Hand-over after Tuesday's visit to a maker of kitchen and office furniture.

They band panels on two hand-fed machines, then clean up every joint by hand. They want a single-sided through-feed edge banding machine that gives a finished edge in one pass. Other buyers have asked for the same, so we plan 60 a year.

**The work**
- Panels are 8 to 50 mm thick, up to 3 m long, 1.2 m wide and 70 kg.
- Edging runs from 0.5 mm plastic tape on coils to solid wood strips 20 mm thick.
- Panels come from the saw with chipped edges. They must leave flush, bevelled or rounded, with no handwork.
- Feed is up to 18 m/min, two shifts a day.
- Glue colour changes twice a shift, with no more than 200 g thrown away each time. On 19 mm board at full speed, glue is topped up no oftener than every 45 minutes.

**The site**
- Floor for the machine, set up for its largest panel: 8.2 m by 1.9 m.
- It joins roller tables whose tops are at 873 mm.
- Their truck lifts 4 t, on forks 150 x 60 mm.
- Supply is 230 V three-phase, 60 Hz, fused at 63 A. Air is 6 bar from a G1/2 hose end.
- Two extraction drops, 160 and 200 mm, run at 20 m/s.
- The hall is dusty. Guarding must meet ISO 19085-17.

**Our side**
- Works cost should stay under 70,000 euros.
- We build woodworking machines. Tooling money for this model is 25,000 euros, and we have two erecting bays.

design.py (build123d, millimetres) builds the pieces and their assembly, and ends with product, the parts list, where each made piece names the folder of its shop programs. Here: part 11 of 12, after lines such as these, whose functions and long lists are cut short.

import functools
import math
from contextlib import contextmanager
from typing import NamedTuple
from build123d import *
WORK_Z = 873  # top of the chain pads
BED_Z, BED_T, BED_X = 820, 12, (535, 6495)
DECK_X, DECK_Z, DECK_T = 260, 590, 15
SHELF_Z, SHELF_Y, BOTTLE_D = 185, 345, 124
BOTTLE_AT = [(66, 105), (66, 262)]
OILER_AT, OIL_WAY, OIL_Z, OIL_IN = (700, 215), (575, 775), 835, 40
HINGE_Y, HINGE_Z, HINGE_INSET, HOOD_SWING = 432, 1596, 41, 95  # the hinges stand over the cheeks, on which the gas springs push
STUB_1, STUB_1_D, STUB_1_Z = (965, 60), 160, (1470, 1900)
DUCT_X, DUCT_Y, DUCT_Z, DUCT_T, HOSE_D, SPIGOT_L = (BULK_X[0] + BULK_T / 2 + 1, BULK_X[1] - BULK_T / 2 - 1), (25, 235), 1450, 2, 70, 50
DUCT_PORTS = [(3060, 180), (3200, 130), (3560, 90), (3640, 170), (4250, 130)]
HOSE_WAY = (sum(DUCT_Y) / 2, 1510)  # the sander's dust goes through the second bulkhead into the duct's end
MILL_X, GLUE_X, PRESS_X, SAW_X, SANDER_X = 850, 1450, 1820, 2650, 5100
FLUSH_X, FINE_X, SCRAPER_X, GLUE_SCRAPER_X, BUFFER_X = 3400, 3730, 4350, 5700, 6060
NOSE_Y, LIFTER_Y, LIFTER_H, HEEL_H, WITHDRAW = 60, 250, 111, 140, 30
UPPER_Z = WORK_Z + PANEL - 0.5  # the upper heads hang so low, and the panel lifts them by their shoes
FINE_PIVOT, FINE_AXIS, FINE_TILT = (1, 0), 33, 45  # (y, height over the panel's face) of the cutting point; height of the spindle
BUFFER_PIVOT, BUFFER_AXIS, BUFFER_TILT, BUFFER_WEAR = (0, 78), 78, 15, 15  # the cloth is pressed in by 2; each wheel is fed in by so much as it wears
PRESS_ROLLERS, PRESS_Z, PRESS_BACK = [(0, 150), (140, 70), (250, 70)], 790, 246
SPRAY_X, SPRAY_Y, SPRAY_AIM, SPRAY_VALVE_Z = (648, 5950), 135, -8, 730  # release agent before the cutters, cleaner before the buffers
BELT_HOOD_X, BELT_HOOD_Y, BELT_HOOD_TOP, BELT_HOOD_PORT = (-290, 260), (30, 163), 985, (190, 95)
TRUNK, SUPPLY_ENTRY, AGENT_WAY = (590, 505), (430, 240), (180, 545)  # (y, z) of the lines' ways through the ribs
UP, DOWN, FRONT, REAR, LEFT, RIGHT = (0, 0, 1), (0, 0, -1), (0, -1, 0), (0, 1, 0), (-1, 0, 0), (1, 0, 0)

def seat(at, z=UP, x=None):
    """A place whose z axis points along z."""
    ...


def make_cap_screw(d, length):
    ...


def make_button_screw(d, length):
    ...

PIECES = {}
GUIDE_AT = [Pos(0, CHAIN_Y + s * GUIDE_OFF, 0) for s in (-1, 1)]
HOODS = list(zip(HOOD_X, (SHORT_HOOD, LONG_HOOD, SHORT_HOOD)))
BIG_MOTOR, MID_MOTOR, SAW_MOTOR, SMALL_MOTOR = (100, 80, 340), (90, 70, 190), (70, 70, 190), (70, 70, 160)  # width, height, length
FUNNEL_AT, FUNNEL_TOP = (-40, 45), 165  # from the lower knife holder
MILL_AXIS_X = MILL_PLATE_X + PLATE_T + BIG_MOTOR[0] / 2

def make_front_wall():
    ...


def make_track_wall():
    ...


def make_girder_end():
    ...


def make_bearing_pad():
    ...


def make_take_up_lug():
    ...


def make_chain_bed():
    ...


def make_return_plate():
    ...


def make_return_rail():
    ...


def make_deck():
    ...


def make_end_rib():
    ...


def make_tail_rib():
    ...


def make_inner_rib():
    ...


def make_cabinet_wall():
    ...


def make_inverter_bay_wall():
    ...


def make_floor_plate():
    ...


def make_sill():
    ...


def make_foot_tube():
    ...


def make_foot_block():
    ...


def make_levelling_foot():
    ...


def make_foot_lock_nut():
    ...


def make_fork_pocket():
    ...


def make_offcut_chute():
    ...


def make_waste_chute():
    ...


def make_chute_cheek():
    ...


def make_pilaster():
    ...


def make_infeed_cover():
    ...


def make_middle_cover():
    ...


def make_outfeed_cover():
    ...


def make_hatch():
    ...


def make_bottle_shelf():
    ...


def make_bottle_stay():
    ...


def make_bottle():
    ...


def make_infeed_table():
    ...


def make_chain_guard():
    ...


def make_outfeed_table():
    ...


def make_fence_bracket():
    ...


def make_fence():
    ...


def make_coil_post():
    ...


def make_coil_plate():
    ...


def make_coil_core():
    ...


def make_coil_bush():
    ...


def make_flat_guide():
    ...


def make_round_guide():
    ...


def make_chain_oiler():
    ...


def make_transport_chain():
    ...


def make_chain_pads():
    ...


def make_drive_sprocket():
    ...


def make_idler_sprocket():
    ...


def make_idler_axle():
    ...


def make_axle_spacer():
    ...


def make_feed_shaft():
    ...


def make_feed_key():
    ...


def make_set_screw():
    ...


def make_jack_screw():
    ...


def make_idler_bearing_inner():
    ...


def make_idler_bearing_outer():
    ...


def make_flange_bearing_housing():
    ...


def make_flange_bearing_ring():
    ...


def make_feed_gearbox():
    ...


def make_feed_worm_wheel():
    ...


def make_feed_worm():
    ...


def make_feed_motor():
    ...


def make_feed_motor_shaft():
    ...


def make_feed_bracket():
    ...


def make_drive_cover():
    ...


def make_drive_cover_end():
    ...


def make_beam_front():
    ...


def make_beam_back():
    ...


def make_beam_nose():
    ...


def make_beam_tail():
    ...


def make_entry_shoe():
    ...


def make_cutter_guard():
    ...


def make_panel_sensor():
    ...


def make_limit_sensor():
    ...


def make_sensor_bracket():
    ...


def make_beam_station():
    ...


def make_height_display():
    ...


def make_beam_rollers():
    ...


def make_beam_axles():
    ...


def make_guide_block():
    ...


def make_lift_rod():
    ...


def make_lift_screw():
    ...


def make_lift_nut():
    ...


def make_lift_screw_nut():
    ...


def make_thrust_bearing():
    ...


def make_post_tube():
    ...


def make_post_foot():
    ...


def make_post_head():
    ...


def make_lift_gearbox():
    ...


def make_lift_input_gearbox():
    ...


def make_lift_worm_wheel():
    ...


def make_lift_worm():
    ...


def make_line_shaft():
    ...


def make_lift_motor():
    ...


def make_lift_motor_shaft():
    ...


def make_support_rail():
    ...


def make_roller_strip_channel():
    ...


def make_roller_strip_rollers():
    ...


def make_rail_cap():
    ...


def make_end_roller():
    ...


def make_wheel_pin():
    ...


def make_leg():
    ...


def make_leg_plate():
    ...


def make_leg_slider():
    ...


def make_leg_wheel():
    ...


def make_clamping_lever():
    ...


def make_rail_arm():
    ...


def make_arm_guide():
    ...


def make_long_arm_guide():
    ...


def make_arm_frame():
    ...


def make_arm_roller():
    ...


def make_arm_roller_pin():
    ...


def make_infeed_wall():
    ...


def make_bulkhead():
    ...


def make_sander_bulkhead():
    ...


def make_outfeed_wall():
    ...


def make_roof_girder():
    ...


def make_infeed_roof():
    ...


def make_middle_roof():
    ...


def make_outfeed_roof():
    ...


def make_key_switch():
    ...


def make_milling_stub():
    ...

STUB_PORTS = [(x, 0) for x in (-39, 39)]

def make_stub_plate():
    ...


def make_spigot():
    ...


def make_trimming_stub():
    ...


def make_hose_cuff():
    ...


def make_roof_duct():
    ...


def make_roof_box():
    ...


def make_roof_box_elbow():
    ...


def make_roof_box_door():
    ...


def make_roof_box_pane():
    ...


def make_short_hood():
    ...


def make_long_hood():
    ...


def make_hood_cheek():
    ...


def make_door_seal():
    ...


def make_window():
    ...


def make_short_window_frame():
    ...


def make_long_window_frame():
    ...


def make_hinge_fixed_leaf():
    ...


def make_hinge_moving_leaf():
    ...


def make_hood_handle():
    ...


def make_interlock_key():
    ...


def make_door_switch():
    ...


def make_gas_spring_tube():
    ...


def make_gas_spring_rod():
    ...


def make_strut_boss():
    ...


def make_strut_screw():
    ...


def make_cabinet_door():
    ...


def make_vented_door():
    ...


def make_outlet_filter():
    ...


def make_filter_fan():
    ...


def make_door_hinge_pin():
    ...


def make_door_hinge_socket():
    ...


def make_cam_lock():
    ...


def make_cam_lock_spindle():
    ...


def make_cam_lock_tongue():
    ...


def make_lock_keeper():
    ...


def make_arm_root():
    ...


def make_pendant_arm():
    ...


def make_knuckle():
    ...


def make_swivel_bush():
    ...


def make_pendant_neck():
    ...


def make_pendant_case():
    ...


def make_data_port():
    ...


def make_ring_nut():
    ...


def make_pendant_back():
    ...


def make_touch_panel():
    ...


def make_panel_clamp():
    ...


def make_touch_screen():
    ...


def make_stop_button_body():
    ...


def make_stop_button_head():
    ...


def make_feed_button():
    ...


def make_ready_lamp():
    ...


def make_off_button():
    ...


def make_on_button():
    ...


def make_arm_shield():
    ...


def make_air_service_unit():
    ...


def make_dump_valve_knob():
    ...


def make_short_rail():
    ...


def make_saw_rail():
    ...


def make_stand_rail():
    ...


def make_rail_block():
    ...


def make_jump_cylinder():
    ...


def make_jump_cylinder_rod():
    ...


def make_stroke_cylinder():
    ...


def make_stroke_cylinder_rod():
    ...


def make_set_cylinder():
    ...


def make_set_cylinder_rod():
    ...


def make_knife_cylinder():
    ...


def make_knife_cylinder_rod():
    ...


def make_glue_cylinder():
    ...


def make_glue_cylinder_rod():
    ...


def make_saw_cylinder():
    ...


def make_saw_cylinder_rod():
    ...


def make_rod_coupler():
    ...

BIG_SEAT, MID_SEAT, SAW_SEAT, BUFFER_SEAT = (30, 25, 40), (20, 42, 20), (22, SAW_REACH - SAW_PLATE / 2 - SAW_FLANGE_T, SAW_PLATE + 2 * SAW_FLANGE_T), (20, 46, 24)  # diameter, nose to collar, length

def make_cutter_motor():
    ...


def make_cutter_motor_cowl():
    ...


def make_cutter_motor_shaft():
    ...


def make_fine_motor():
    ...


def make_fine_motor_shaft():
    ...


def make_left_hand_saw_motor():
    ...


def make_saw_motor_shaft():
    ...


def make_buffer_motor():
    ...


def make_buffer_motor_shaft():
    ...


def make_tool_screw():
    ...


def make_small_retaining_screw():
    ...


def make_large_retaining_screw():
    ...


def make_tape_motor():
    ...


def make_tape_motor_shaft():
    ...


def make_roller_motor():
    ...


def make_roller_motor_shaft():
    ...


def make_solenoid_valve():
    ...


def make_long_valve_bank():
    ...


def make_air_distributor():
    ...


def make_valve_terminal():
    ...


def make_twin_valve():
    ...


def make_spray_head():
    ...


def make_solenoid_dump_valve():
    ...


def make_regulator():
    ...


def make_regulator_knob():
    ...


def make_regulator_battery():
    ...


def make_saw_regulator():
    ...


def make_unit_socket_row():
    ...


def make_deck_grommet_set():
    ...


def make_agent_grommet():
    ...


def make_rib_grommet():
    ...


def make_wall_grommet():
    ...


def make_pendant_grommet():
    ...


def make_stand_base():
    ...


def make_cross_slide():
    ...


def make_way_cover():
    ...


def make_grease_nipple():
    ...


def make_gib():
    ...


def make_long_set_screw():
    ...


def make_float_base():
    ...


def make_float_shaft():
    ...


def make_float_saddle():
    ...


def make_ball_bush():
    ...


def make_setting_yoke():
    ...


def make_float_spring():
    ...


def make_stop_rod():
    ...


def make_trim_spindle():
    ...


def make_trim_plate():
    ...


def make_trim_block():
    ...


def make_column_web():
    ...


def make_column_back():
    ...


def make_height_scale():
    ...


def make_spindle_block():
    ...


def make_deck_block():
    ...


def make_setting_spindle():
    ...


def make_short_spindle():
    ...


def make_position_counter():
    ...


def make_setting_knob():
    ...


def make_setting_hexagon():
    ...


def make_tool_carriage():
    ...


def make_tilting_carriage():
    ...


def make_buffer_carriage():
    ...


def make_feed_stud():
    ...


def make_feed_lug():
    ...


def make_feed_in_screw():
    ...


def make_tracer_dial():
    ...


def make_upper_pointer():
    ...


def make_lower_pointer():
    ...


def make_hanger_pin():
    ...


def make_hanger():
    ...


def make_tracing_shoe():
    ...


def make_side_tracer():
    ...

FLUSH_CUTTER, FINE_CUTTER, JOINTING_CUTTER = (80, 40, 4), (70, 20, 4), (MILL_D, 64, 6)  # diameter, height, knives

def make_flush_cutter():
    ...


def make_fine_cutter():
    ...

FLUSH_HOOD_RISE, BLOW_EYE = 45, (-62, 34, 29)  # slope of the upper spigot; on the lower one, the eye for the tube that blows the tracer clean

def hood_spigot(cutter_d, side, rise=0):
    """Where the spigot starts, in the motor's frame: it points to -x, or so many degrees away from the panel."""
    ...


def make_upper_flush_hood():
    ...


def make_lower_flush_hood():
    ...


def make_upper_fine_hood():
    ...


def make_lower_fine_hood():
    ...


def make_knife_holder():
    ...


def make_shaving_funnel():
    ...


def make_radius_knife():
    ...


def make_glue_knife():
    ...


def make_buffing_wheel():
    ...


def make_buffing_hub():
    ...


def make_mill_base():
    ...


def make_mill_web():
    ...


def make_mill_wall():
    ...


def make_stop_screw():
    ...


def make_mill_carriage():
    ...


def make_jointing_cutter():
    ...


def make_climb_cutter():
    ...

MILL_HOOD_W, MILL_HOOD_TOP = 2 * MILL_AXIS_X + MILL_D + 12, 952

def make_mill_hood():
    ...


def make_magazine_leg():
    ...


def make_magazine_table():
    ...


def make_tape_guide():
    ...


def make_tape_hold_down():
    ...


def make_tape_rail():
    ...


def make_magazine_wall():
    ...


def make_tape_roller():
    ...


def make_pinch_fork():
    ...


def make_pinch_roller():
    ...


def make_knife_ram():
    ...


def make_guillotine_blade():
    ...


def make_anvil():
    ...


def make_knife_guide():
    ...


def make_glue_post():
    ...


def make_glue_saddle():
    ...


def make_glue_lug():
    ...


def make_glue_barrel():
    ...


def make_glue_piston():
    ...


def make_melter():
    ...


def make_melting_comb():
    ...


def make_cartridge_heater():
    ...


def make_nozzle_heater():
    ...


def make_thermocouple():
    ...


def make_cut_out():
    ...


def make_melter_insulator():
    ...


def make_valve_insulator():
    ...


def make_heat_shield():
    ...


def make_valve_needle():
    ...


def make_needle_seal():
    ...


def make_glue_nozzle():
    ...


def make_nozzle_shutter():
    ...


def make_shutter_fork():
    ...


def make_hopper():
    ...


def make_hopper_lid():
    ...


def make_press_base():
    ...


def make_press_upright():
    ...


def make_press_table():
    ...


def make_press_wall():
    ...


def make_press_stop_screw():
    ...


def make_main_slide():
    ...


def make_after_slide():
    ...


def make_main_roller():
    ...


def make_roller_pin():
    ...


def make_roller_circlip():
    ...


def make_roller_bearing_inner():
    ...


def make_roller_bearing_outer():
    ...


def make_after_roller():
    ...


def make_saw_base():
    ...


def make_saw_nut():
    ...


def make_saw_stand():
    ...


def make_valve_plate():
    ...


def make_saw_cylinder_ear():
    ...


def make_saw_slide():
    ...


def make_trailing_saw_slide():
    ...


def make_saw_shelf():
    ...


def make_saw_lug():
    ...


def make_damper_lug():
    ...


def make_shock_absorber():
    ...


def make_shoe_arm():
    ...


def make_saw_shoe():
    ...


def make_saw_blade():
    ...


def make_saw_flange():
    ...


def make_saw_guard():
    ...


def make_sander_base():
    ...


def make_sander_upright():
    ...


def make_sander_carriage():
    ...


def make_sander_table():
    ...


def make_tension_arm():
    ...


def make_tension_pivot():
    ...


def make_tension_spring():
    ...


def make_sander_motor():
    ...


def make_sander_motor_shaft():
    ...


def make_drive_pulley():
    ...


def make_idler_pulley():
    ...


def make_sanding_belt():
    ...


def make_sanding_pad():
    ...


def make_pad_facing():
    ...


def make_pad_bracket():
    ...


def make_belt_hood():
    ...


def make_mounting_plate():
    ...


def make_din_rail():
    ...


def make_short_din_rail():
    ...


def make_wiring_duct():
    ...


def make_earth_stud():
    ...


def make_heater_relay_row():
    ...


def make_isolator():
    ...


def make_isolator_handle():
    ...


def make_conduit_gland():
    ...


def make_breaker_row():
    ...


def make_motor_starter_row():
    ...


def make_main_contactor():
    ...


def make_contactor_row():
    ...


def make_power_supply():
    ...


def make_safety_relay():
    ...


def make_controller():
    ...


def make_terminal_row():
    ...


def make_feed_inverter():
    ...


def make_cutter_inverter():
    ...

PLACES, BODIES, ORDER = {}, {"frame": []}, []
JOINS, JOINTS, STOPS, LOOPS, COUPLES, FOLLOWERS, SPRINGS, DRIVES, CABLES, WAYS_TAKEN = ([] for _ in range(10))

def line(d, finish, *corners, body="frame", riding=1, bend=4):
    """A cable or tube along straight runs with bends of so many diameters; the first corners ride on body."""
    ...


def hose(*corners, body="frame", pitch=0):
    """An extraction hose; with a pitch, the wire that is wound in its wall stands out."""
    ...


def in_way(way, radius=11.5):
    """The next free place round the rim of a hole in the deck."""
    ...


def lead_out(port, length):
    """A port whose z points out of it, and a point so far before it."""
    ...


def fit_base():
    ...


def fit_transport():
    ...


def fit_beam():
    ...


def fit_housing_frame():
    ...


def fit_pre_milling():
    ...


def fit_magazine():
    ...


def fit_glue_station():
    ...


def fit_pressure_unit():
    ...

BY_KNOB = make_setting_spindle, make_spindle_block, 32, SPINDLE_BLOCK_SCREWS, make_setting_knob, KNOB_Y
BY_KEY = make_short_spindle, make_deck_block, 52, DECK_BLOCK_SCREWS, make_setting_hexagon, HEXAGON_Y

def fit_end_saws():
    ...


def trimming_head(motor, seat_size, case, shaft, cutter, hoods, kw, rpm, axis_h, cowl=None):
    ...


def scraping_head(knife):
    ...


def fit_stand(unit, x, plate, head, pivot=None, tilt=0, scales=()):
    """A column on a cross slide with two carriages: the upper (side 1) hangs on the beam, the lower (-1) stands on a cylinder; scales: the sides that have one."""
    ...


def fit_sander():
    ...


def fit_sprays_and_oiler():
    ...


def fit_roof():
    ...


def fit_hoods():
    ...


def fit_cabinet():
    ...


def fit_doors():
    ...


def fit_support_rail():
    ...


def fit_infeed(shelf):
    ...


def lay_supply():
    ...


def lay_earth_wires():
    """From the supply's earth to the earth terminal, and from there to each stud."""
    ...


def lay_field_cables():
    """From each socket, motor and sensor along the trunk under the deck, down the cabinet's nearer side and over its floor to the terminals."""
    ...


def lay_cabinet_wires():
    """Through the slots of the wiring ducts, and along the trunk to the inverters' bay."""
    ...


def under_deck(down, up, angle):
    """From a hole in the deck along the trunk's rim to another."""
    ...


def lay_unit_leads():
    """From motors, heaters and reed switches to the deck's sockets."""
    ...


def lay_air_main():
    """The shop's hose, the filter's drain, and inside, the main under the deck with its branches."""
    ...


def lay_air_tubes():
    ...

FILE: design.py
def lay_hoses():
    """Extraction, spray agents and oil."""
    for s, (x, y) in zip((-1, 1), STUB_PORTS):
        low, high = (MILL_X + s * MILL_AXIS_X, 55), (STUB_1[0] + x, STUB_1[1] + y)
        hose((*low, MILL_HOOD_TOP + 12), (*low, 1100), (*high, 1330), (*high, STUB_1_Z[0] - 12))
    lower, tops = WORK_Z - 45, [(*port, DUCT_Z - 10) for port in DUCT_PORTS]
    spigot = seat((FLUSH_X, NOSE_Y, UPPER_Z + BIG_MOTOR[1] / 2), FRONT, RIGHT) * hood_spigot(FLUSH_CUTTER[0], 1, FLUSH_HOOD_RISE) * Pos(0, 0, 34)
    hose((FLUSH_X - 70, 25, lower), (3250, 25, lower), (3300, 318, 890), (3150, 335, 872), (3066, 335, 945), (3108, 335, 1170), (*DUCT_PORTS[0], 1320), tops[0], body="flush trimmer lower", pitch=14)
    hose(*lead_out(spigot, 170), (*DUCT_PORTS[1], 1300), tops[1], body="flush trimmer upper", pitch=14)
    upper, lower = UPPER_Z + FINE_AXIS + 10, WORK_Z - FINE_AXIS - 10
    hose((FINE_X - 60, 25, upper), (3570, 25, upper), (*DUCT_PORTS[2], 1150), tops[2], body="fine trimmer upper tilt")
    hose((FINE_X - 60, 25, lower), (3590, 25, lower), (3600, 150, 880), (*DUCT_PORTS[3], 1200), tops[3], body="fine trimmer lower tilt")
    mouth = Vector(SCRAPER_X + FUNNEL_AT[0], FUNNEL_AT[1], WORK_Z - BIG_MOTOR[1] / 2 + FUNNEL_TOP - 30)
    hose(mouth, mouth + (0, 0, 110), mouth + (-160, 110, 230), (*DUCT_PORTS[4], 1330), tops[4], body="profile scraper lower")  # its bow gives the slack
    mouth = Vector(SANDER_X + BELT_HOOD_PORT[0], BELT_HOOD_PORT[1], BELT_HOOD_TOP + 10)
    hose(mouth, (mouth.X, mouth.Y, HOSE_WAY[1]), (DUCT_X[1] + 2 * SPIGOT_L, *HOSE_WAY), (DUCT_X[1] + 18, *HOSE_WAY), body="sander stroke")
    for (x, y), head, side in zip(BOTTLE_AT, SPRAY_X, (-4, 4)):
        way, rise = (AGENT_WAY[0] + side, AGENT_WAY[1]), in_way((head, SPRAY_Y + 40), 6)
        run = under_deck((DECK_X + 300, way[0]), rise, 178) if side > 0 else [(*rise, way[1])]
        line(6, "white plastic", (x, y, SHELF_Z + 5), (x, y, way[1]), (DECK_X - 60, *way), (DECK_X + 60, *way), *run, (*rise, SPRAY_VALVE_Z - 20), (head, SPRAY_Y + 15, SPRAY_VALVE_Z - 20))
    for at, side in zip(GUIDE_AT, (-1, 1)):
        start, (x, z), y = Vector(OILER_AT[0] - 42, OILER_AT[1] + 8 * side, DECK_Z + 30), OIL_WAY, at.position.Y
        z, turn = z + 2.5 * side, start.X - 28 - 2.5 * side
        line(4, "#c8a040 plastic", start, (turn, start.Y, start.Z), (turn, -20, start.Z), (turn, -20, z), (x, -20, z), (x, y, z), (BED_X[0] - 15, y, z), (BED_X[0] - 15, y, OIL_Z), (BED_X[0] + 10, y, OIL_Z))


BOTTLE_SHELF = fit_base()
fit_transport()
fit_beam()
fit_housing_frame()
fit_pre_milling()
fit_pressure_unit()
fit_magazine()
fit_glue_station()
fit_end_saws()
fit_stand("flush trimmer", FLUSH_X, make_tool_carriage, trimming_head(BIG_MOTOR, BIG_SEAT, make_cutter_motor, make_cutter_motor_shaft, make_flush_cutter, (make_upper_flush_hood, make_lower_flush_hood), 2, 12000, BIG_MOTOR[1] / 2, make_cutter_motor_cowl), scales=(1, -1))

fit_stand("fine trimmer", FINE_X, make_tilting_carriage, trimming_head(MID_MOTOR, MID_SEAT, make_fine_motor, make_fine_motor_shaft, make_fine_cutter, (make_upper_fine_hood, make_lower_fine_hood), 1, 12000, FINE_AXIS), FINE_PIVOT, FINE_TILT, scales=(1,))
fit_stand("profile scraper", SCRAPER_X, make_tool_carriage, scraping_head(make_radius_knife))
fit_sander()
fit_stand("glue scraper", GLUE_SCRAPER_X, make_tool_carriage, scraping_head(make_glue_knife))
fit_stand("buffer", BUFFER_X, make_buffer_carriage, trimming_head(SMALL_MOTOR, BUFFER_SEAT, make_buffer_motor, make_buffer_motor_shaft, make_buffing_wheel, None, 0.18, 2800, BUFFER_AXIS), BUFFER_PIVOT, BUFFER_TILT)
fit_sprays_and_oiler()
fit_roof()
fit_cabinet()
fit_support_rail()
fit_infeed(BOTTLE_SHELF)
fit_hoods()
fit_doors()
lay_supply()
lay_earth_wires()
lay_field_cables()
lay_cabinet_wires()
lay_unit_leads()
lay_air_main()
lay_air_tubes()
lay_hoses()


if __name__ == "__main__":
    assembly = Compound(children=[
        *[at * make_foot_tube() for at in PLACES["Foot tube"]],  # Foot tube
        *[at * make_foot_block() for at in PLACES["Foot block"]],  # Foot block
        PLACES["Floor plate"][0] * make_floor_plate(),  # Floor plate-1
        PLACES["Track wall"][0] * make_track_wall(),  # Track wall-1
        *[at * make_fork_pocket() for at in PLACES["Fork pocket"]],  # Fork pocket
        PLACES["End rib"][0] * make_end_rib(),  # End rib-1
        *[at * make_inner_rib() for at in PLACES["Inner rib"]],  # Inner rib
        PLACES["Tail rib"][0] * make_tail_rib(),  # Tail rib-1
        PLACES["Inverter bay wall"][0] * make_inverter_bay_wall(),  # Inverter bay wall-1
        PLACES["Cabinet wall"][0] * make_cabinet_wall(),  # Cabinet wall-1
        PLACES["Sill"][0] * make_sill(),  # Sill-1
        *[at * make_girder_end() for at in PLACES["Girder end"]],  # Girder end
        PLACES["Chain bed"][0] * make_chain_bed(),  # Chain bed-1
        PLACES["Return plate"][0] * make_return_plate(),  # Return plate-1
        *[at * make_return_rail() for at in PLACES["Return rail"]],  # Return rail
        *[at * make_chute_cheek() for at in PLACES["Chute cheek"]],  # Chute cheek
        PLACES["Front wall"][0] * make_front_wall(),  # Front wall-1
        *[at * make_bearing_pad() for at in PLACES["Bearing pad"]],  # Bearing pad
        *[at * make_take_up_lug() for at in PLACES["Take up lug"]],  # Take up lug
        PLACES["Offcut chute"][0] * make_offcut_chute(),  # Offcut chute-1
        PLACES["Waste chute"][0] * make_waste_chute(),  # Waste chute-1
        PLACES["Deck"][0] * make_deck(),  # Deck-1
        PLACES["Lock keeper"][0] * make_lock_keeper(),  # Lock keeper-1
        *[at * make_earth_stud() for at in PLACES["Earth stud"]],  # Earth stud
        *[at * make_arm_guide() for at in PLACES["Arm guide"]],  # Arm guide
        PLACES["Long arm guide"][0] * make_long_arm_guide(),  # Long arm guide-1
        *[at * make_arm_frame() for at in PLACES["Arm frame"]],  # Arm frame
        PLACES["Pilaster"][0] * make_pilaster(),  # Pilaster-1
        PLACES["Bottle shelf"][0] * make_bottle_shelf(),  # Bottle shelf-1
        *[at * make_bottle_stay() for at in PLACES["Bottle stay"]],  # Bottle stay
        *[at * make_fence_bracket() for at in PLACES["Fence bracket"]],  # Fence bracket
        PLACES["Coil post"][0] * make_coil_post(),  # Coil post-1
        *[at * make_foot_lock_nut() for at in PLACES["Foot lock nut"]],  # Foot lock nut
        *[at * make_levelling_foot() for at in PLACES["Levelling foot"]],  # Levelling foot
        *[at * make_rib_grommet() for at in PLACES["Rib grommet"]],  # Rib grommet
        PLACES["Deck grommet set"][0] * make_deck_grommet_set(),  # Deck grommet set-1
        PLACES["Agent grommet"][0] * make_agent_grommet(),  # Agent grommet-1
        *[at * make_wall_grommet() for at in PLACES["Wall grommet"]],  # Wall grommet
        *[at * make_arm_roller() for at in PLACES["Arm roller"]],  # Arm roller
        *[at * make_arm_roller_pin() for at in PLACES["Arm roller pin"]],  # Arm roller pin
        PLACES["Flat guide"][0] * make_flat_guide(),  # Flat guide-1
        *[at * make_cap_screw(8, 25) for at in PLACES["Cap screw M8x25"]],  # Cap screw M8x25
        PLACES["Round guide"][0] * make_round_guide(),  # Round guide-1
        *[at * make_jack_screw() for at in PLACES["Jack screw"]],  # Jack screw
        PLACES["Idler sprocket"][0] * make_idler_sprocket(),  # Idler sprocket-1
        *[at * make_idler_bearing_inner() for at in PLACES["Idler bearing inner"]],  # Idler bearing inner
        *[at * make_idler_bearing_outer() for at in PLACES["Idler bearing outer"]],  # Idler bearing outer
        PLACES["Idler axle"][0] * make_idler_axle(),  # Idler axle-1
        PLACES["Axle spacer"][0] * make_axle_spacer(),  # Axle spacer-1
        *[at * make_cap_screw(12, 35) for at in PLACES["Cap screw M12x35"]],  # Cap screw M12x35
        PLACES["Drive sprocket"][0] * make_drive_sprocket(),  # Drive sprocket-1
        PLACES["Feed shaft"][0] * make_feed_shaft(),  # Feed shaft-1
        *[at * make_feed_key() for at in PLACES["Feed key"]],  # Feed key
        *[at * make_long_set_screw() for at in PLACES["Long set screw"]],  # Long set screw
        *[at * make_flange_bearing_housing() for at in PLACES["Flange bearing housing"]],  # Flange bearing housing
        *[at * make_flange_bearing_ring() for at in PLACES["Flange bearing ring"]],  # Flange bearing ring
        *[at * make_set_screw() for at in PLACES["Set screw"]],  # Set screw
        PLACES["Feed gearbox"][0] * make_feed_gearbox(),  # Feed gearbox-1
        PLACES["Feed worm wheel"][0] * make_feed_worm_wheel(),  # Feed worm wheel-1
        PLACES["Feed worm"][0] * make_feed_worm(),  # Feed worm-1
        PLACES["Feed motor"][0] * make_feed_motor(),  # Feed motor-1
        PLACES["Feed motor shaft"][0] * make_feed_motor_shaft(),  # Feed motor shaft-1
        PLACES["Feed bracket"][0] * make_feed_bracket(),  # Feed bracket-1
        *[at * make_cap_screw(10, 25) for at in PLACES["Cap screw M10x25"]],  # Cap screw M10x25
        PLACES["Transport chain"][0] * make_transport_chain(),  # Transport chain-1
        PLACES["Chain pads"][0] * make_chain_pads(),  # Chain pads-1
        PLACES["Infeed table"][0] * make_infeed_table(),  # Infeed table-1
        *[at * make_button_screw(6, 12) for at in PLACES["Button screw M6x12"]],  # Button screw M6x12
        PLACES["Outfeed table"][0] * make_outfeed_table(),  # Outfeed table-1
        PLACES["Chain guard"][0] * make_chain_guard(),  # Chain guard-1
        PLACES["Hatch"][0] * make_hatch(),  # Hatch-1
        *[at * make_button_screw(5, 12) for at in PLACES["Button screw M5x12"]],  # Button screw M5x12
        PLACES["Infeed cover"][0] * make_infeed_cover(),  # Infeed cover-1
        PLACES["Middle cover"][0] * make_middle_cover(),  # Middle cover-1
        PLACES["Outfeed cover"][0] * make_outfeed_cover(),  # Outfeed cover-1
        PLACES["Beam back"][0] * make_beam_back(),  # Beam back-1
        PLACES["Beam tail"][0] * make_beam_tail(),  # Beam tail-1
        PLACES["Beam front"][0] * make_beam_front(),  # Beam front-1
        *[at * make_guide_block() for at in PLACES["Guide block"]],  # Guide block
        *[at * make_button_screw(8, 16) for at in PLACES["Button screw M8x16"]],  # Button screw M8x16
        PLACES["Beam rollers"][0] * make_beam_rollers(),  # Beam rollers-1
        PLACES["Beam axles"][0] * make_beam_axles(),  # Beam axles-1
        PLACES["Beam nose"][0] * make_beam_nose(),  # Beam nose-1
        PLACES["Entry shoe"][0] * make_entry_shoe(),  # Entry shoe-1
        *[at * make_cap_screw(6, 25) for at in PLACES["Cap screw M6x25"]],  # Cap screw M6x25
        PLACES["Beam station"][0] * make_beam_station(),  # Beam station-1
        *[at * make_cap_screw(5, 70) for at in PLACES["Cap screw M5x70"]],  # Cap screw M5x70
        PLACES["Height display"][0] * make_height_display(),  # Height display-1
        *[at * make_cap_screw(5, 35) for at in PLACES["Cap screw M5x35"]],  # Cap screw M5x35
        PLACES["Cutter guard"][0] * make_cutter_guard(),  # Cutter guard-1
        PLACES["Panel sensor"][0] * make_panel_sensor(),  # Panel sensor-1
        *[at * make_lift_screw() for at in PLACES["Lift screw"]],  # Lift screw
        *[at * make_lift_nut() for at in PLACES["Lift nut"]],  # Lift nut
        *[at * make_lift_rod() for at in PLACES["Lift rod"]],  # Lift rod
        *[at * make_thrust_bearing() for at in PLACES["Thrust bearing"]],  # Thrust bearing
        *[at * make_post_foot() for at in PLACES["Post foot"]],  # Post foot
        *[at * make_post_tube() for at in PLACES["Post tube"]],  # Post tube
        *[at * make_post_head() for at in PLACES["Post head"]],  # Post head
        *[at * make_lift_screw_nut() for at in PLACES["Lift screw nut"]],  # Lift screw nut
        *[at * make_lift_gearbox() for at in PLACES["Lift gearbox"]],  # Lift gearbox
        *[at * make_lift_worm_wheel() for at in PLACES["Lift worm wheel"]],  # Lift worm wheel
        *[at * make_lift_worm() for at in PLACES["Lift worm"]],  # Lift worm
        PLACES["Sensor bracket"][0] * make_sensor_bracket(),  # Sensor bracket-1
        *[at * make_limit_sensor() for at in PLACES["Limit sensor"]],  # Limit sensor
        PLACES["Lift input gearbox"][0] * make_lift_input_gearbox(),  # Lift input gearbox-1
        PLACES["Line shaft"][0] * make_line_shaft(),  # Line shaft-1
        PLACES["Lift motor"][0] * make_lift_motor(),  # Lift motor-1
        PLACES["Lift motor shaft"][0] * make_lift_motor_shaft(),  # Lift motor shaft-1
        *[at * make_cap_screw(5, 16) for at in PLACES["Cap screw M5x16"]],  # Cap screw M5x16
        PLACES["Roof girder"][0] * make_roof_girder(),  # Roof girder-1
        PLACES["Bulkhead"][0] * make_bulkhead(),  # Bulkhead-1
        PLACES["Sander bulkhead"][0] * make_sander_bulkhead(),  # Sander bulkhead-1
        *[at * make_spigot() for at in PLACES["Spigot"]],  # Spigot
        PLACES["Infeed wall"][0] * make_infeed_wall(),  # Infeed wall-1
        PLACES["Outfeed wall"][0] * make_outfeed_wall(),  # Outfeed wall-1
        *[at * make_strut_boss() for at in PLACES["Strut boss"]],  # Strut boss
        PLACES["Arm root"][0] * make_arm_root(),  # Arm root-1
        PLACES["Pendant arm"][0] * make_pendant_arm(),  # Pendant arm-1
        PLACES["Knuckle"][0] * make_knuckle(),  # Knuckle-1
        PLACES["Arm shield"][0] * make_arm_shield(),  # Arm shield-1
        PLACES["Fence"][0] * make_fence(),  # Fence-1
        PLACES["Drive cover"][0] * make_drive_cover(),  # Drive cover-1
        PLACES["Drive cover end"][0] * make_drive_cover_end(),  # Drive cover end-1
        *[at * make_cap_screw(8, 35) for at in PLACES["Cap screw M8x35"]],  # Cap screw M8x35
        *[at * make_stop_button_body() for at in PLACES["Stop button body"]],  # Stop button body
        *[at * make_stop_button_head() for at in PLACES["Stop button head"]],  # Stop button head
        PLACES["Valve terminal"][0] * make_valve_terminal(),  # Valve terminal-1
        PLACES["Long valve bank"][0] * make_long_valve_bank(),  # Long valve bank-1
        PLACES["Regulator battery"][0] * make_regulator_battery(),  # Regulator battery-1
        PLACES["Regulator knob"][0] * make_regulator_knob(),  # Regulator knob-1
        PLACES["Regulator"][0] * make_regulator(),  # Regulator-1
        PLACES["Air service unit"][0] * make_air_service_unit(),  # Air service unit-1
        PLACES["Dump valve knob"][0] * make_dump_valve_knob(),  # Dump valve knob-1
        PLACES["Mill base"][0] * make_mill_base(),  # Mill base-1
        PLACES["Mill web"][0] * make_mill_web(),  # Mill web-1
        PLACES["Mill wall"][0] * make_mill_wall(),  # Mill wall-1
        *[at * make_short_rail() for at in PLACES["Short rail"]],  # Short rail
        *[at * make_rail_block() for at in PLACES["Rail block"]],  # Rail block
        *[at * make_mill_carriage() for at in PLACES["Mill carriage"]],  # Mill carriage
        *[at * make_jump_cylinder() for at in PLACES["Jump cylinder"]],  # Jump cylinder
        *[at * make_jump_cylinder_rod() for at in PLACES["Jump cylinder rod"]],  # Jump cylinder rod
        *[at * make_cutter_motor() for at in PLACES["Cutter motor"]],  # Cutter motor
        *[at * make_cutter_motor_shaft() for at in PLACES["Cutter motor shaft"]],  # Cutter motor shaft
        *[at * make_cutter_motor_cowl() for at in PLACES["Cutter motor cowl"]],  # Cutter motor cowl
        PLACES["Jointing cutter"][0] * make_jointing_cutter(),  # Jointing cutter-1
        *[at * make_large_retaining_screw() for at in PLACES["Large retaining screw"]],  # Large retaining screw
        *[at * make_cap_screw(5, 25) for at in PLACES["Cap screw M5x25"]],  # Cap screw M5x25
        *[at * make_stop_screw() for at in PLACES["Stop screw"]],  # Stop screw
        PLACES["Climb cutter"][0] * make_climb_cutter(),  # Climb cutter-1
        PLACES["Mill hood"][0] * make_mill_hood(),  # Mill hood-1
        PLACES["Press base"][0] * make_press_base(),  # Press base-1
        *[at * make_press_upright() for at in PLACES["Press upright"]],  # Press upright
        PLACES["Press table"][0] * make_press_table(),  # Press table-1
        PLACES["Press wall"][0] * make_press_wall(),  # Press wall-1
        PLACES["Main slide"][0] * make_main_slide(),  # Main slide-1
        *[at * make_set_cylinder() for at in PLACES["Set cylinder"]],  # Set cylinder
        *[at * make_set_cylinder_rod() for at in PLACES["Set cylinder rod"]],  # Set cylinder rod
        PLACES["Roller motor"][0] * make_roller_motor(),  # Roller motor-1
        PLACES["Roller motor shaft"][0] * make_roller_motor_shaft(),  # Roller motor shaft-1
        PLACES["Main roller"][0] * make_main_roller(),  # Main roller-1
        *[at * make_tool_screw() for at in PLACES["Tool screw"]],  # Tool screw
        *[at * make_press_stop_screw() for at in PLACES["Press stop screw"]],  # Press stop screw
        *[at * make_after_slide() for at in PLACES["After slide"]],  # After slide
        *[at * make_after_roller() for at in PLACES["After roller"]],  # After roller
        *[at * make_roller_bearing_inner() for at in PLACES["Roller bearing inner"]],  # Roller bearing inner
        *[at * make_roller_bearing_outer() for at in PLACES["Roller bearing outer"]],  # Roller bearing outer
        *[at * make_roller_pin() for at in PLACES["Roller pin"]],  # Roller pin
        *[at * make_roller_circlip() for at in PLACES["Roller circlip"]],  # Roller circlip
        PLACES["Magazine table"][0] * make_magazine_table(),  # Magazine table-1
        *[at * make_tape_guide() for at in PLACES["Tape guide"]],  # Tape guide
        PLACES["Magazine wall"][0] * make_magazine_wall(),  # Magazine wall-1
        PLACES["Magazine leg"][0] * make_magazine_leg(),  # Magazine leg-1
        *[at * make_tape_rail() for at in PLACES["Tape rail"]],  # Tape rail
        *[at * make_tape_hold_down() for at in PLACES["Tape hold down"]],  # Tape hold down
        PLACES["Anvil"][0] * make_anvil(),  # Anvil-1
        PLACES["Tape motor"][0] * make_tape_motor(),  # Tape motor-1
        PLACES["Tape motor shaft"][0] * make_tape_motor_shaft(),  # Tape motor shaft-1
        PLACES["Tape roller"][0] * make_tape_roller(),  # Tape roller-1
        PLACES["Pinch fork"][0] * make_pinch_fork(),  # Pinch fork-1
        PLACES["Pinch roller"][0] * make_pinch_roller(),  # Pinch roller-1
        PLACES["Knife ram"][0] * make_knife_ram(),  # Knife ram-1
        PLACES["Guillotine blade"][0] * make_guillotine_blade(),  # Guillotine blade-1
        PLACES["Knife cylinder"][0] * make_knife_cylinder(),  # Knife cylinder-1
        PLACES["Knife cylinder rod"][0] * make_knife_cylinder_rod(),  # Knife cylinder rod-1
        PLACES["Knife guide"][0] * make_knife_guide(),  # Knife guide-1
        PLACES["Shutter fork"][0] * make_shutter_fork(),  # Shutter fork-1
        PLACES["Glue post"][0] * make_glue_post(),  # Glue post-1
        PLACES["Glue saddle"][0] * make_glue_saddle(),  # Glue saddle-1
        PLACES["Glue lug"][0] * make_glue_lug(),  # Glue lug-1
        PLACES["Glue barrel"][0] * make_glue_barrel(),  # Glue barrel-1
        PLACES["Heat shield"][0] * make_heat_shield(),  # Heat shield-1
        PLACES["Melter insulator"][0] * make_melter_insulator(),  # Melter insulator-1
        PLACES["Melter"][0] * make_melter(),  # Melter-1
        PLACES["Melting comb"][0] * make_melting_comb(),  # Melting comb-1
        *[at * make_thermocouple() for at in PLACES["Thermocouple"]],  # Thermocouple
        *[at * make_cap_screw(8, 130) for at in PLACES["Cap screw M8x130"]],  # Cap screw M8x130
        *[at * make_cartridge_heater() for at in PLACES["Cartridge heater"]],  # Cartridge heater
        PLACES["Cut out"][0] * make_cut_out(),  # Cut out-1
        PLACES["Glue nozzle"][0] * make_glue_nozzle(),  # Glue nozzle-1
        PLACES["Nozzle shutter"][0] * make_nozzle_shutter(),  # Nozzle shutter-1
        PLACES["Nozzle heater"][0] * make_nozzle_heater(),  # Nozzle heater-1
        PLACES["Glue cylinder"][0] * make_glue_cylinder(),  # Glue cylinder-1
        PLACES["Glue cylinder rod"][0] * make_glue_cylinder_rod(),  # Glue cylinder rod-1
        PLACES["Glue piston"][0] * make_glue_piston(),  # Glue piston-1
        PLACES["Valve insulator"][0] * make_valve_insulator(),  # Valve insulator-1
        *[at * make_stroke_cylinder() for at in PLACES["Stroke cylinder"]],  # Stroke cylinder
        *[at * make_stroke_cylinder_rod() for at in PLACES["Stroke cylinder rod"]],  # Stroke cylinder rod
        PLACES["Valve needle"][0] * make_valve_needle(),  # Valve needle-1
        PLACES["Needle seal"][0] * make_needle_seal(),  # Needle seal-1
        PLACES["Hopper"][0] * make_hopper(),  # Hopper-1
        PLACES["Hopper lid"][0] * make_hopper_lid(),  # Hopper lid-1
        *[at * make_float_spring() for at in PLACES["Float spring"]],  # Float spring
        PLACES["Saw base"][0] * make_saw_base(),  # Saw base-1
        PLACES["Saw stand"][0] * make_saw_stand(),  # Saw stand-1
        PLACES["Saw nut"][0] * make_saw_nut(),  # Saw nut-1
        PLACES["Valve plate"][0] * make_valve_plate(),  # Valve plate-1
        PLACES["Saw cylinder ear"][0] * make_saw_cylinder_ear(),  # Saw cylinder ear-1
        *[at * make_damper_lug() for at in PLACES["Damper lug"]],  # Damper lug
        *[at * make_solenoid_valve() for at in PLACES["Solenoid valve"]],  # Solenoid valve
        *[at * make_rod_coupler() for at in PLACES["Rod coupler"]],  # Rod coupler
        *[at * make_saw_rail() for at in PLACES["Saw rail"]],  # Saw rail
        PLACES["Saw slide"][0] * make_saw_slide(),  # Saw slide-1
        PLACES["Trailing saw slide"][0] * make_trailing_saw_slide(),  # Trailing saw slide-1
        *[at * make_saw_shelf() for at in PLACES["Saw shelf"]],  # Saw shelf
        *[at * make_saw_lug() for at in PLACES["Saw lug"]],  # Saw lug
        *[at * make_shoe_arm() for at in PLACES["Shoe arm"]],  # Shoe arm
        *[at * make_shock_absorber() for at in PLACES["Shock absorber"]],  # Shock absorber
        *[at * make_saw_shoe() for at in PLACES["Saw shoe"]],  # Saw shoe
        *[at * make_left_hand_saw_motor() for at in PLACES["Left hand saw motor"]],  # Left hand saw motor
        *[at * make_saw_motor_shaft() for at in PLACES["Saw motor shaft"]],  # Saw motor shaft
        *[at * make_saw_guard() for at in PLACES["Saw guard"]],  # Saw guard
        *[at * make_saw_flange() for at in PLACES["Saw flange"]],  # Saw flange
        *[at * make_saw_blade() for at in PLACES["Saw blade"]],  # Saw blade
        *[at * make_small_retaining_screw() for at in PLACES["Small retaining screw"]],  # Small retaining screw
        *[at * make_saw_cylinder_rod() for at in PLACES["Saw cylinder rod"]],  # Saw cylinder rod
        *[at * make_saw_cylinder() for at in PLACES["Saw cylinder"]],  # Saw cylinder
        *[at * make_short_spindle() for at in PLACES["Short spindle"]],  # Short spindle
        *[at * make_deck_block() for at in PLACES["Deck block"]],  # Deck block
        *[at * make_cap_screw(6, 60) for at in PLACES["Cap screw M6x60"]],  # Cap screw M6x60
        *[at * make_position_counter() for at in PLACES["Position counter"]],  # Position counter
        *[at * make_setting_hexagon() for at in PLACES["Setting hexagon"]],  # Setting hexagon
        *[at * make_twin_valve() for at in PLACES["Twin valve"]],  # Twin valve
        PLACES["Saw regulator"][0] * make_saw_regulator(),  # Saw regulator-1
        *[at * make_hanger() for at in PLACES["Hanger"]],  # Hanger
        *[at * make_stand_base() for at in PLACES["Stand base"]],  # Stand base
        *[at * make_cap_screw(10, 35) for at in PLACES["Cap screw M10x35"]],  # Cap screw M10x35
        *[at * make_cross_slide() for at in PLACES["Cross slide"]],  # Cross slide
        *[at * make_column_web() for at in PLACES["Column web"]],  # Column web
        *[at * make_column_back() for at in PLACES["Column back"]],  # Column back
        *[at * make_height_scale() for at in PLACES["Height scale"]],  # Height scale
        *[at * make_stand_rail() for at in PLACES["Stand rail"]],  # Stand rail
        *[at * make_tool_carriage() for at in PLACES["Tool carriage"]],  # Tool carriage
        *[at * make_hanger_pin() for at in PLACES["Hanger pin"]],  # Hanger pin
        PLACES["Upper flush hood"][0] * make_upper_flush_hood(),  # Upper flush hood-1
        *[at * make_flush_cutter() for at in PLACES["Flush cutter"]],  # Flush cutter
        PLACES["Trim plate"][0] * make_trim_plate(),  # Trim plate-1
        *[at * make_tracing_shoe() for at in PLACES["Tracing shoe"]],  # Tracing shoe
        *[at * make_tracer_dial() for at in PLACES["Tracer dial"]],  # Tracer dial
        PLACES["Trim block"][0] * make_trim_block(),  # Trim block-1
        PLACES["Trim spindle"][0] * make_trim_spindle(),  # Trim spindle-1
        *[at * make_upper_pointer() for at in PLACES["Upper pointer"]],  # Upper pointer
        PLACES["Lower flush hood"][0] * make_lower_flush_hood(),  # Lower flush hood-1
        PLACES["Lower pointer"][0] * make_lower_pointer(),  # Lower pointer-1
        *[at * make_grease_nipple() for at in PLACES["Grease nipple"]],  # Grease nipple
        *[at * make_gib() for at in PLACES["Gib"]],  # Gib
        PLACES["Way cover"][0] * make_way_cover(),  # Way cover-1
        *[at * make_setting_spindle() for at in PLACES["Setting spindle"]],  # Setting spindle
        *[at * make_spindle_block() for at in PLACES["Spindle block"]],  # Spindle block
        *[at * make_setting_knob() for at in PLACES["Setting knob"]],  # Setting knob
        *[at * make_float_base() for at in PLACES["Float base"]],  # Float base
        *[at * make_float_saddle() for at in PLACES["Float saddle"]],  # Float saddle
        *[at * make_tilting_carriage() for at in PLACES["Tilting carriage"]],  # Tilting carriage
        *[at * make_fine_motor() for at in PLACES["Fine motor"]],  # Fine motor
        *[at * make_fine_motor_shaft() for at in PLACES["Fine motor shaft"]],  # Fine motor shaft
        PLACES["Upper fine hood"][0] * make_upper_fine_hood(),  # Upper fine hood-1
        *[at * make_fine_cutter() for at in PLACES["Fine cutter"]],  # Fine cutter
        PLACES["Lower fine hood"][0] * make_lower_fine_hood(),  # Lower fine hood-1
        *[at * make_side_tracer() for at in PLACES["Side tracer"]],  # Side tracer
        *[at * make_ball_bush() for at in PLACES["Ball bush"]],  # Ball bush
        *[at * make_setting_yoke() for at in PLACES["Setting yoke"]],  # Setting yoke
        *[at * make_float_shaft() for at in PLACES["Float shaft"]],  # Float shaft
        *[at * make_stop_rod() for at in PLACES["Stop rod"]],  # Stop rod
        *[at * make_knife_holder() for at in PLACES["Knife holder"]],  # Knife holder
        *[at * make_radius_knife() for at in PLACES["Radius knife"]],  # Radius knife
        PLACES["Shaving funnel"][0] * make_shaving_funnel(),  # Shaving funnel-1
        PLACES["Sander base"][0] * make_sander_base(),  # Sander base-1
        PLACES["Sander upright"][0] * make_sander_upright(),  # Sander upright-1
        PLACES["Sander carriage"][0] * make_sander_carriage(),  # Sander carriage-1
        PLACES["Sander table"][0] * make_sander_table(),  # Sander table-1
        PLACES["Sander motor"][0] * make_sander_motor(),  # Sander motor-1
        PLACES["Sander motor shaft"][0] * make_sander_motor_shaft(),  # Sander motor shaft-1
        PLACES["Drive pulley"][0] * make_drive_pulley(),  # Drive pulley-1
        PLACES["Tension arm"][0] * make_tension_arm(),  # Tension arm-1
        PLACES["Tension pivot"][0] * make_tension_pivot(),  # Tension pivot-1
        PLACES["Tension spring"][0] * make_tension_spring(),  # Tension spring-1
        PLACES["Idler pulley"][0] * make_idler_pulley(),  # Idler pulley-1
        PLACES["Pad bracket"][0] * make_pad_bracket(),  # Pad bracket-1
        PLACES["Sanding pad"][0] * make_sanding_pad(),  # Sanding pad-1
        PLACES["Pad facing"][0] * make_pad_facing(),  # Pad facing-1
        PLACES["Sanding belt"][0] * make_sanding_belt(),  # Sanding belt-1
        PLACES["Belt hood"][0] * make_belt_hood(),  # Belt hood-1
        *[at * make_glue_knife() for at in PLACES["Glue knife"]],  # Glue knife
        PLACES["Feed lug"][0] * make_feed_lug(),  # Feed lug-1
        *[at * make_buffer_carriage() for at in PLACES["Buffer carriage"]],  # Buffer carriage
        PLACES["Feed stud"][0] * make_feed_stud(),  # Feed stud-1
        *[at * make_feed_in_screw() for at in PLACES["Feed in screw"]],  # Feed in screw
        *[at * make_buffer_motor() for at in PLACES["Buffer motor"]],  # Buffer motor
        *[at * make_buffer_motor_shaft() for at in PLACES["Buffer motor shaft"]],  # Buffer motor shaft
        *[at * make_buffing_hub() for at in PLACES["Buffing hub"]],  # Buffing hub
        *[at * make_buffing_wheel() for at in PLACES["Buffing wheel"]],  # Buffing wheel
        *[at * make_spray_head() for at in PLACES["Spray head"]],  # Spray head
        PLACES["Chain oiler"][0] * make_chain_oiler(),  # Chain oiler-1
        PLACES["Solenoid dump valve"][0] * make_solenoid_dump_valve(),  # Solenoid dump valve-1
        *[at * make_wiring_duct() for at in PLACES["Wiring duct"]],  # Wiring duct
        PLACES["Infeed roof"][0] * make_infeed_roof(),  # Infeed roof-1
        PLACES["Key switch"][0] * make_key_switch(),  # Key switch-1
        *[at * make_ring_nut() for at in PLACES["Ring nut"]],  # Ring nut
        PLACES["Milling stub"][0] * make_milling_stub(),  # Milling stub-1
        PLACES["Stub plate"][0] * make_stub_plate(),  # Stub plate-1
        PLACES["Middle roof"][0] * make_middle_roof(),  # Middle roof-1
        PLACES["Trimming stub"][0] * make_trimming_stub(),  # Trimming stub-1
        PLACES["Roof duct"][0] * make_roof_duct(),  # Roof duct-1
        PLACES["Outfeed roof"][0] * make_outfeed_roof(),  # Outfeed roof-1
        PLACES["Hose cuff"][0] * make_hose_cuff(),  # Hose cuff-1
        PLACES["Roof box"][0] * make_roof_box(),  # Roof box-1
        PLACES["Roof box elbow"][0] * make_roof_box_elbow(),  # Roof box elbow-1
        *[at * make_feed_inverter() for at in PLACES["Feed inverter"]],  # Feed inverter
        PLACES["Roof box door"][0] * make_roof_box_door(),  # Roof box door-1
        PLACES["Roof box pane"][0] * make_roof_box_pane(),  # Roof box pane-1
        *[at * make_mounting_plate() for at in PLACES["Mounting plate"]],  # Mounting plate
        *[at * make_cutter_inverter() for at in PLACES["Cutter inverter"]],  # Cutter inverter
        *[at * make_din_rail() for at in PLACES["Din rail"]],  # Din rail
        PLACES["Terminal row"][0] * make_terminal_row(),  # Terminal row-1
        PLACES["Contactor row"][0] * make_contactor_row(),  # Contactor row-1
        PLACES["Heater relay row"][0] * make_heater_relay_row(),  # Heater relay row-1
        PLACES["Breaker row"][0] * make_breaker_row(),  # Breaker row-1
        PLACES["Safety relay"][0] * make_safety_relay(),  # Safety relay-1
        PLACES["Controller"][0] * make_controller(),  # Controller-1
        PLACES["Short din rail"][0] * make_short_din_rail(),  # Short din rail-1
        PLACES["Motor starter row"][0] * make_motor_starter_row(),  # Motor starter row-1
        PLACES["Main contactor"][0] * make_main_contactor(),  # Main contactor-1
        PLACES["Power supply"][0] * make_power_supply(),  # Power supply-1
        PLACES["Air distributor"][0] * make_air_distributor(),  # Air distributor-1
        PLACES["Unit socket row"][0] * make_unit_socket_row(),  # Unit socket row-1
        PLACES["Conduit gland"][0] * make_conduit_gland(),  # Conduit gland-1
        PLACES["Isolator"][0] * make_isolator(),  # Isolator-1
        PLACES["Isolator handle"][0] * make_isolator_handle(),  # Isolator handle-1
        PLACES["Support rail"][0] * make_support_rail(),  # Support rail-1
        *[at * make_roller_strip_channel() for at in PLACES["Roller strip channel"]],  # Roller strip channel
        *[at * make_roller_strip_rollers() for at in PLACES["Roller strip rollers"]],  # Roller strip rollers
        *[at * make_rail_cap() for at in PLACES["Rail cap"]],  # Rail cap
        *[at * make_end_roller() for at in PLACES["End roller"]],  # End roller
        *[at * make_wheel_pin() for at in PLACES["Wheel pin"]],  # Wheel pin
        *[at * make_leg() for at in PLACES["Leg"]],  # Leg
        *[at * make_leg_plate() for at in PLACES["Leg plate"]],  # Leg plate
        *[at * make_rail_arm() for at in PLACES["Rail arm"]],  # Rail arm
        *[at * make_leg_slider() for at in PLACES["Leg slider"]],  # Leg slider
        *[at * make_clamping_lever() for at in PLACES["Clamping lever"]],  # Clamping lever
        *[at * make_leg_wheel() for at in PLACES["Leg wheel"]],  # Leg wheel
        *[at * make_bottle() for at in PLACES["Bottle"]],  # Bottle
        PLACES["Coil plate"][0] * make_coil_plate(),  # Coil plate-1
        PLACES["Coil core"][0] * make_coil_core(),  # Coil core-1
        PLACES["Coil bush"][0] * make_coil_bush(),  # Coil bush-1
        PLACES["Swivel bush"][0] * make_swivel_bush(),  # Swivel bush-1
        PLACES["Pendant case"][0] * make_pendant_case(),  # Pendant case-1
        PLACES["Pendant grommet"][0] * make_pendant_grommet(),  # Pendant grommet-1
        PLACES["Pendant neck"][0] * make_pendant_neck(),  # Pendant neck-1
        PLACES["Data port"][0] * make_data_port(),  # Data port-1
        PLACES["Touch screen"][0] * make_touch_screen(),  # Touch screen-1
        PLACES["Touch panel"][0] * make_touch_panel(),  # Touch panel-1
        *[at * make_panel_clamp() for at in PLACES["Panel clamp"]],  # Panel clamp
        PLACES["Feed button"][0] * make_feed_button(),  # Feed button-1
        PLACES["Ready lamp"][0] * make_ready_lamp(),  # Ready lamp-1
        PLACES["Off button"][0] * make_off_button(),  # Off button-1
        PLACES["On button"][0] * make_on_button(),  # On button-1
        PLACES["Pendant back"][0] * make_pendant_back(),  # Pendant back-1
        PLACES["Door seal"][0] * make_door_seal(),  # Door seal-1
        *[at * make_door_switch() for at in PLACES["Door switch"]],  # Door switch
        *[at * make_short_hood() for at in PLACES["Short hood"]],  # Short hood
        *[at * make_hood_cheek() for at in PLACES["Hood cheek"]],  # Hood cheek
        *[at * make_hinge_fixed_leaf() for at in PLACES["Hinge fixed leaf"]],  # Hinge fixed leaf

        *[at * make_hinge_moving_leaf() for at in PLACES["Hinge moving leaf"]],  # Hinge moving leaf
        *[at * make_short_window_frame() for at in PLACES["Short window frame"]],  # Short window frame
        *[at * make_interlock_key() for at in PLACES["Interlock key"]],  # Interlock key
        *[at * make_hood_handle() for at in PLACES["Hood handle"]],  # Hood handle
        *[at * make_gas_spring_tube() for at in PLACES["Gas spring tube"]],  # Gas spring tube
        *[at * make_gas_spring_rod() for at in PLACES["Gas spring rod"]],  # Gas spring rod
        *[at * make_strut_screw() for at in PLACES["Strut screw"]],  # Strut screw
        *[at * make_window() for at in PLACES["Window"]],  # Window
        PLACES["Long hood"][0] * make_long_hood(),  # Long hood-1
        PLACES["Long window frame"][0] * make_long_window_frame(),  # Long window frame-1
        *[at * make_cabinet_door() for at in PLACES["Cabinet door"]],  # Cabinet door
        *[at * make_door_hinge_pin() for at in PLACES["Door hinge pin"]],  # Door hinge pin
        *[at * make_door_hinge_socket() for at in PLACES["Door hinge socket"]],  # Door hinge socket
        *[at * make_cam_lock() for at in PLACES["Cam lock"]],  # Cam lock
        *[at * make_cam_lock_spindle() for at in PLACES["Cam lock spindle"]],  # Cam lock spindle
        *[at * make_cam_lock_tongue() for at in PLACES["Cam lock tongue"]],  # Cam lock tongue
        PLACES["Vented door"][0] * make_vented_door(),  # Vented door-1
        PLACES["Outlet filter"][0] * make_outlet_filter(),  # Outlet filter-1
        PLACES["Filter fan"][0] * make_filter_fan(),  # Filter fan-1
    ])

    hoods = {f"hood {k + 1}": HOOD_SWING for k in range(len(HOODS))}
    cutters = {name: -1 if "lower" in name or name in ("mill spindle 1", "saw 1", "saw 2") else 1 for name in BODIES if "spindle" in name or name in ("saw 1", "saw 2", "sander")}
    pressers = [f"pressure slide {k + 1}" for k in range(len(PRESS_ROLLERS))]
    lower_heads = {slide["name"]: slide["range"][0] for slide in JOINTS if slide["name"].endswith(" lower")}
    settings = {"flush trimmer knob": -1440, "sander knob": -1440, "fine trimmer upper tilt": 15}

    def running(beat, **strokes):
        """One beat of the work: the chain and all that turns go on, and these slides make their strokes."""
        turning = {"feed": 110 * beat, **{f"pressure roller {k + 1}": round(-24000 / d) * beat for k, (_, d) in enumerate(PRESS_ROLLERS)},
                   "tape feed": -300 * beat, "coil table": 40 * beat, **{name: way * 500 * beat for name, way in cutters.items()}}
        return {"move": {**turning, **{name.replace("_", " "): value for name, value in strokes.items()}}, "seconds": 0.6, "steady": True}

    product = {
        "name": "Single-sided through-feed edge bander",
        "yearly": 60,

        "pieces": PIECES,
        "bodies": BODIES,
        "joins": JOINS,
        "joints": JOINTS,  # what is set once with a tool and then screwed tight (fence, take-up, gibs, stops, hangers, shoes, tape rails) has no joint
        "stops": STOPS,
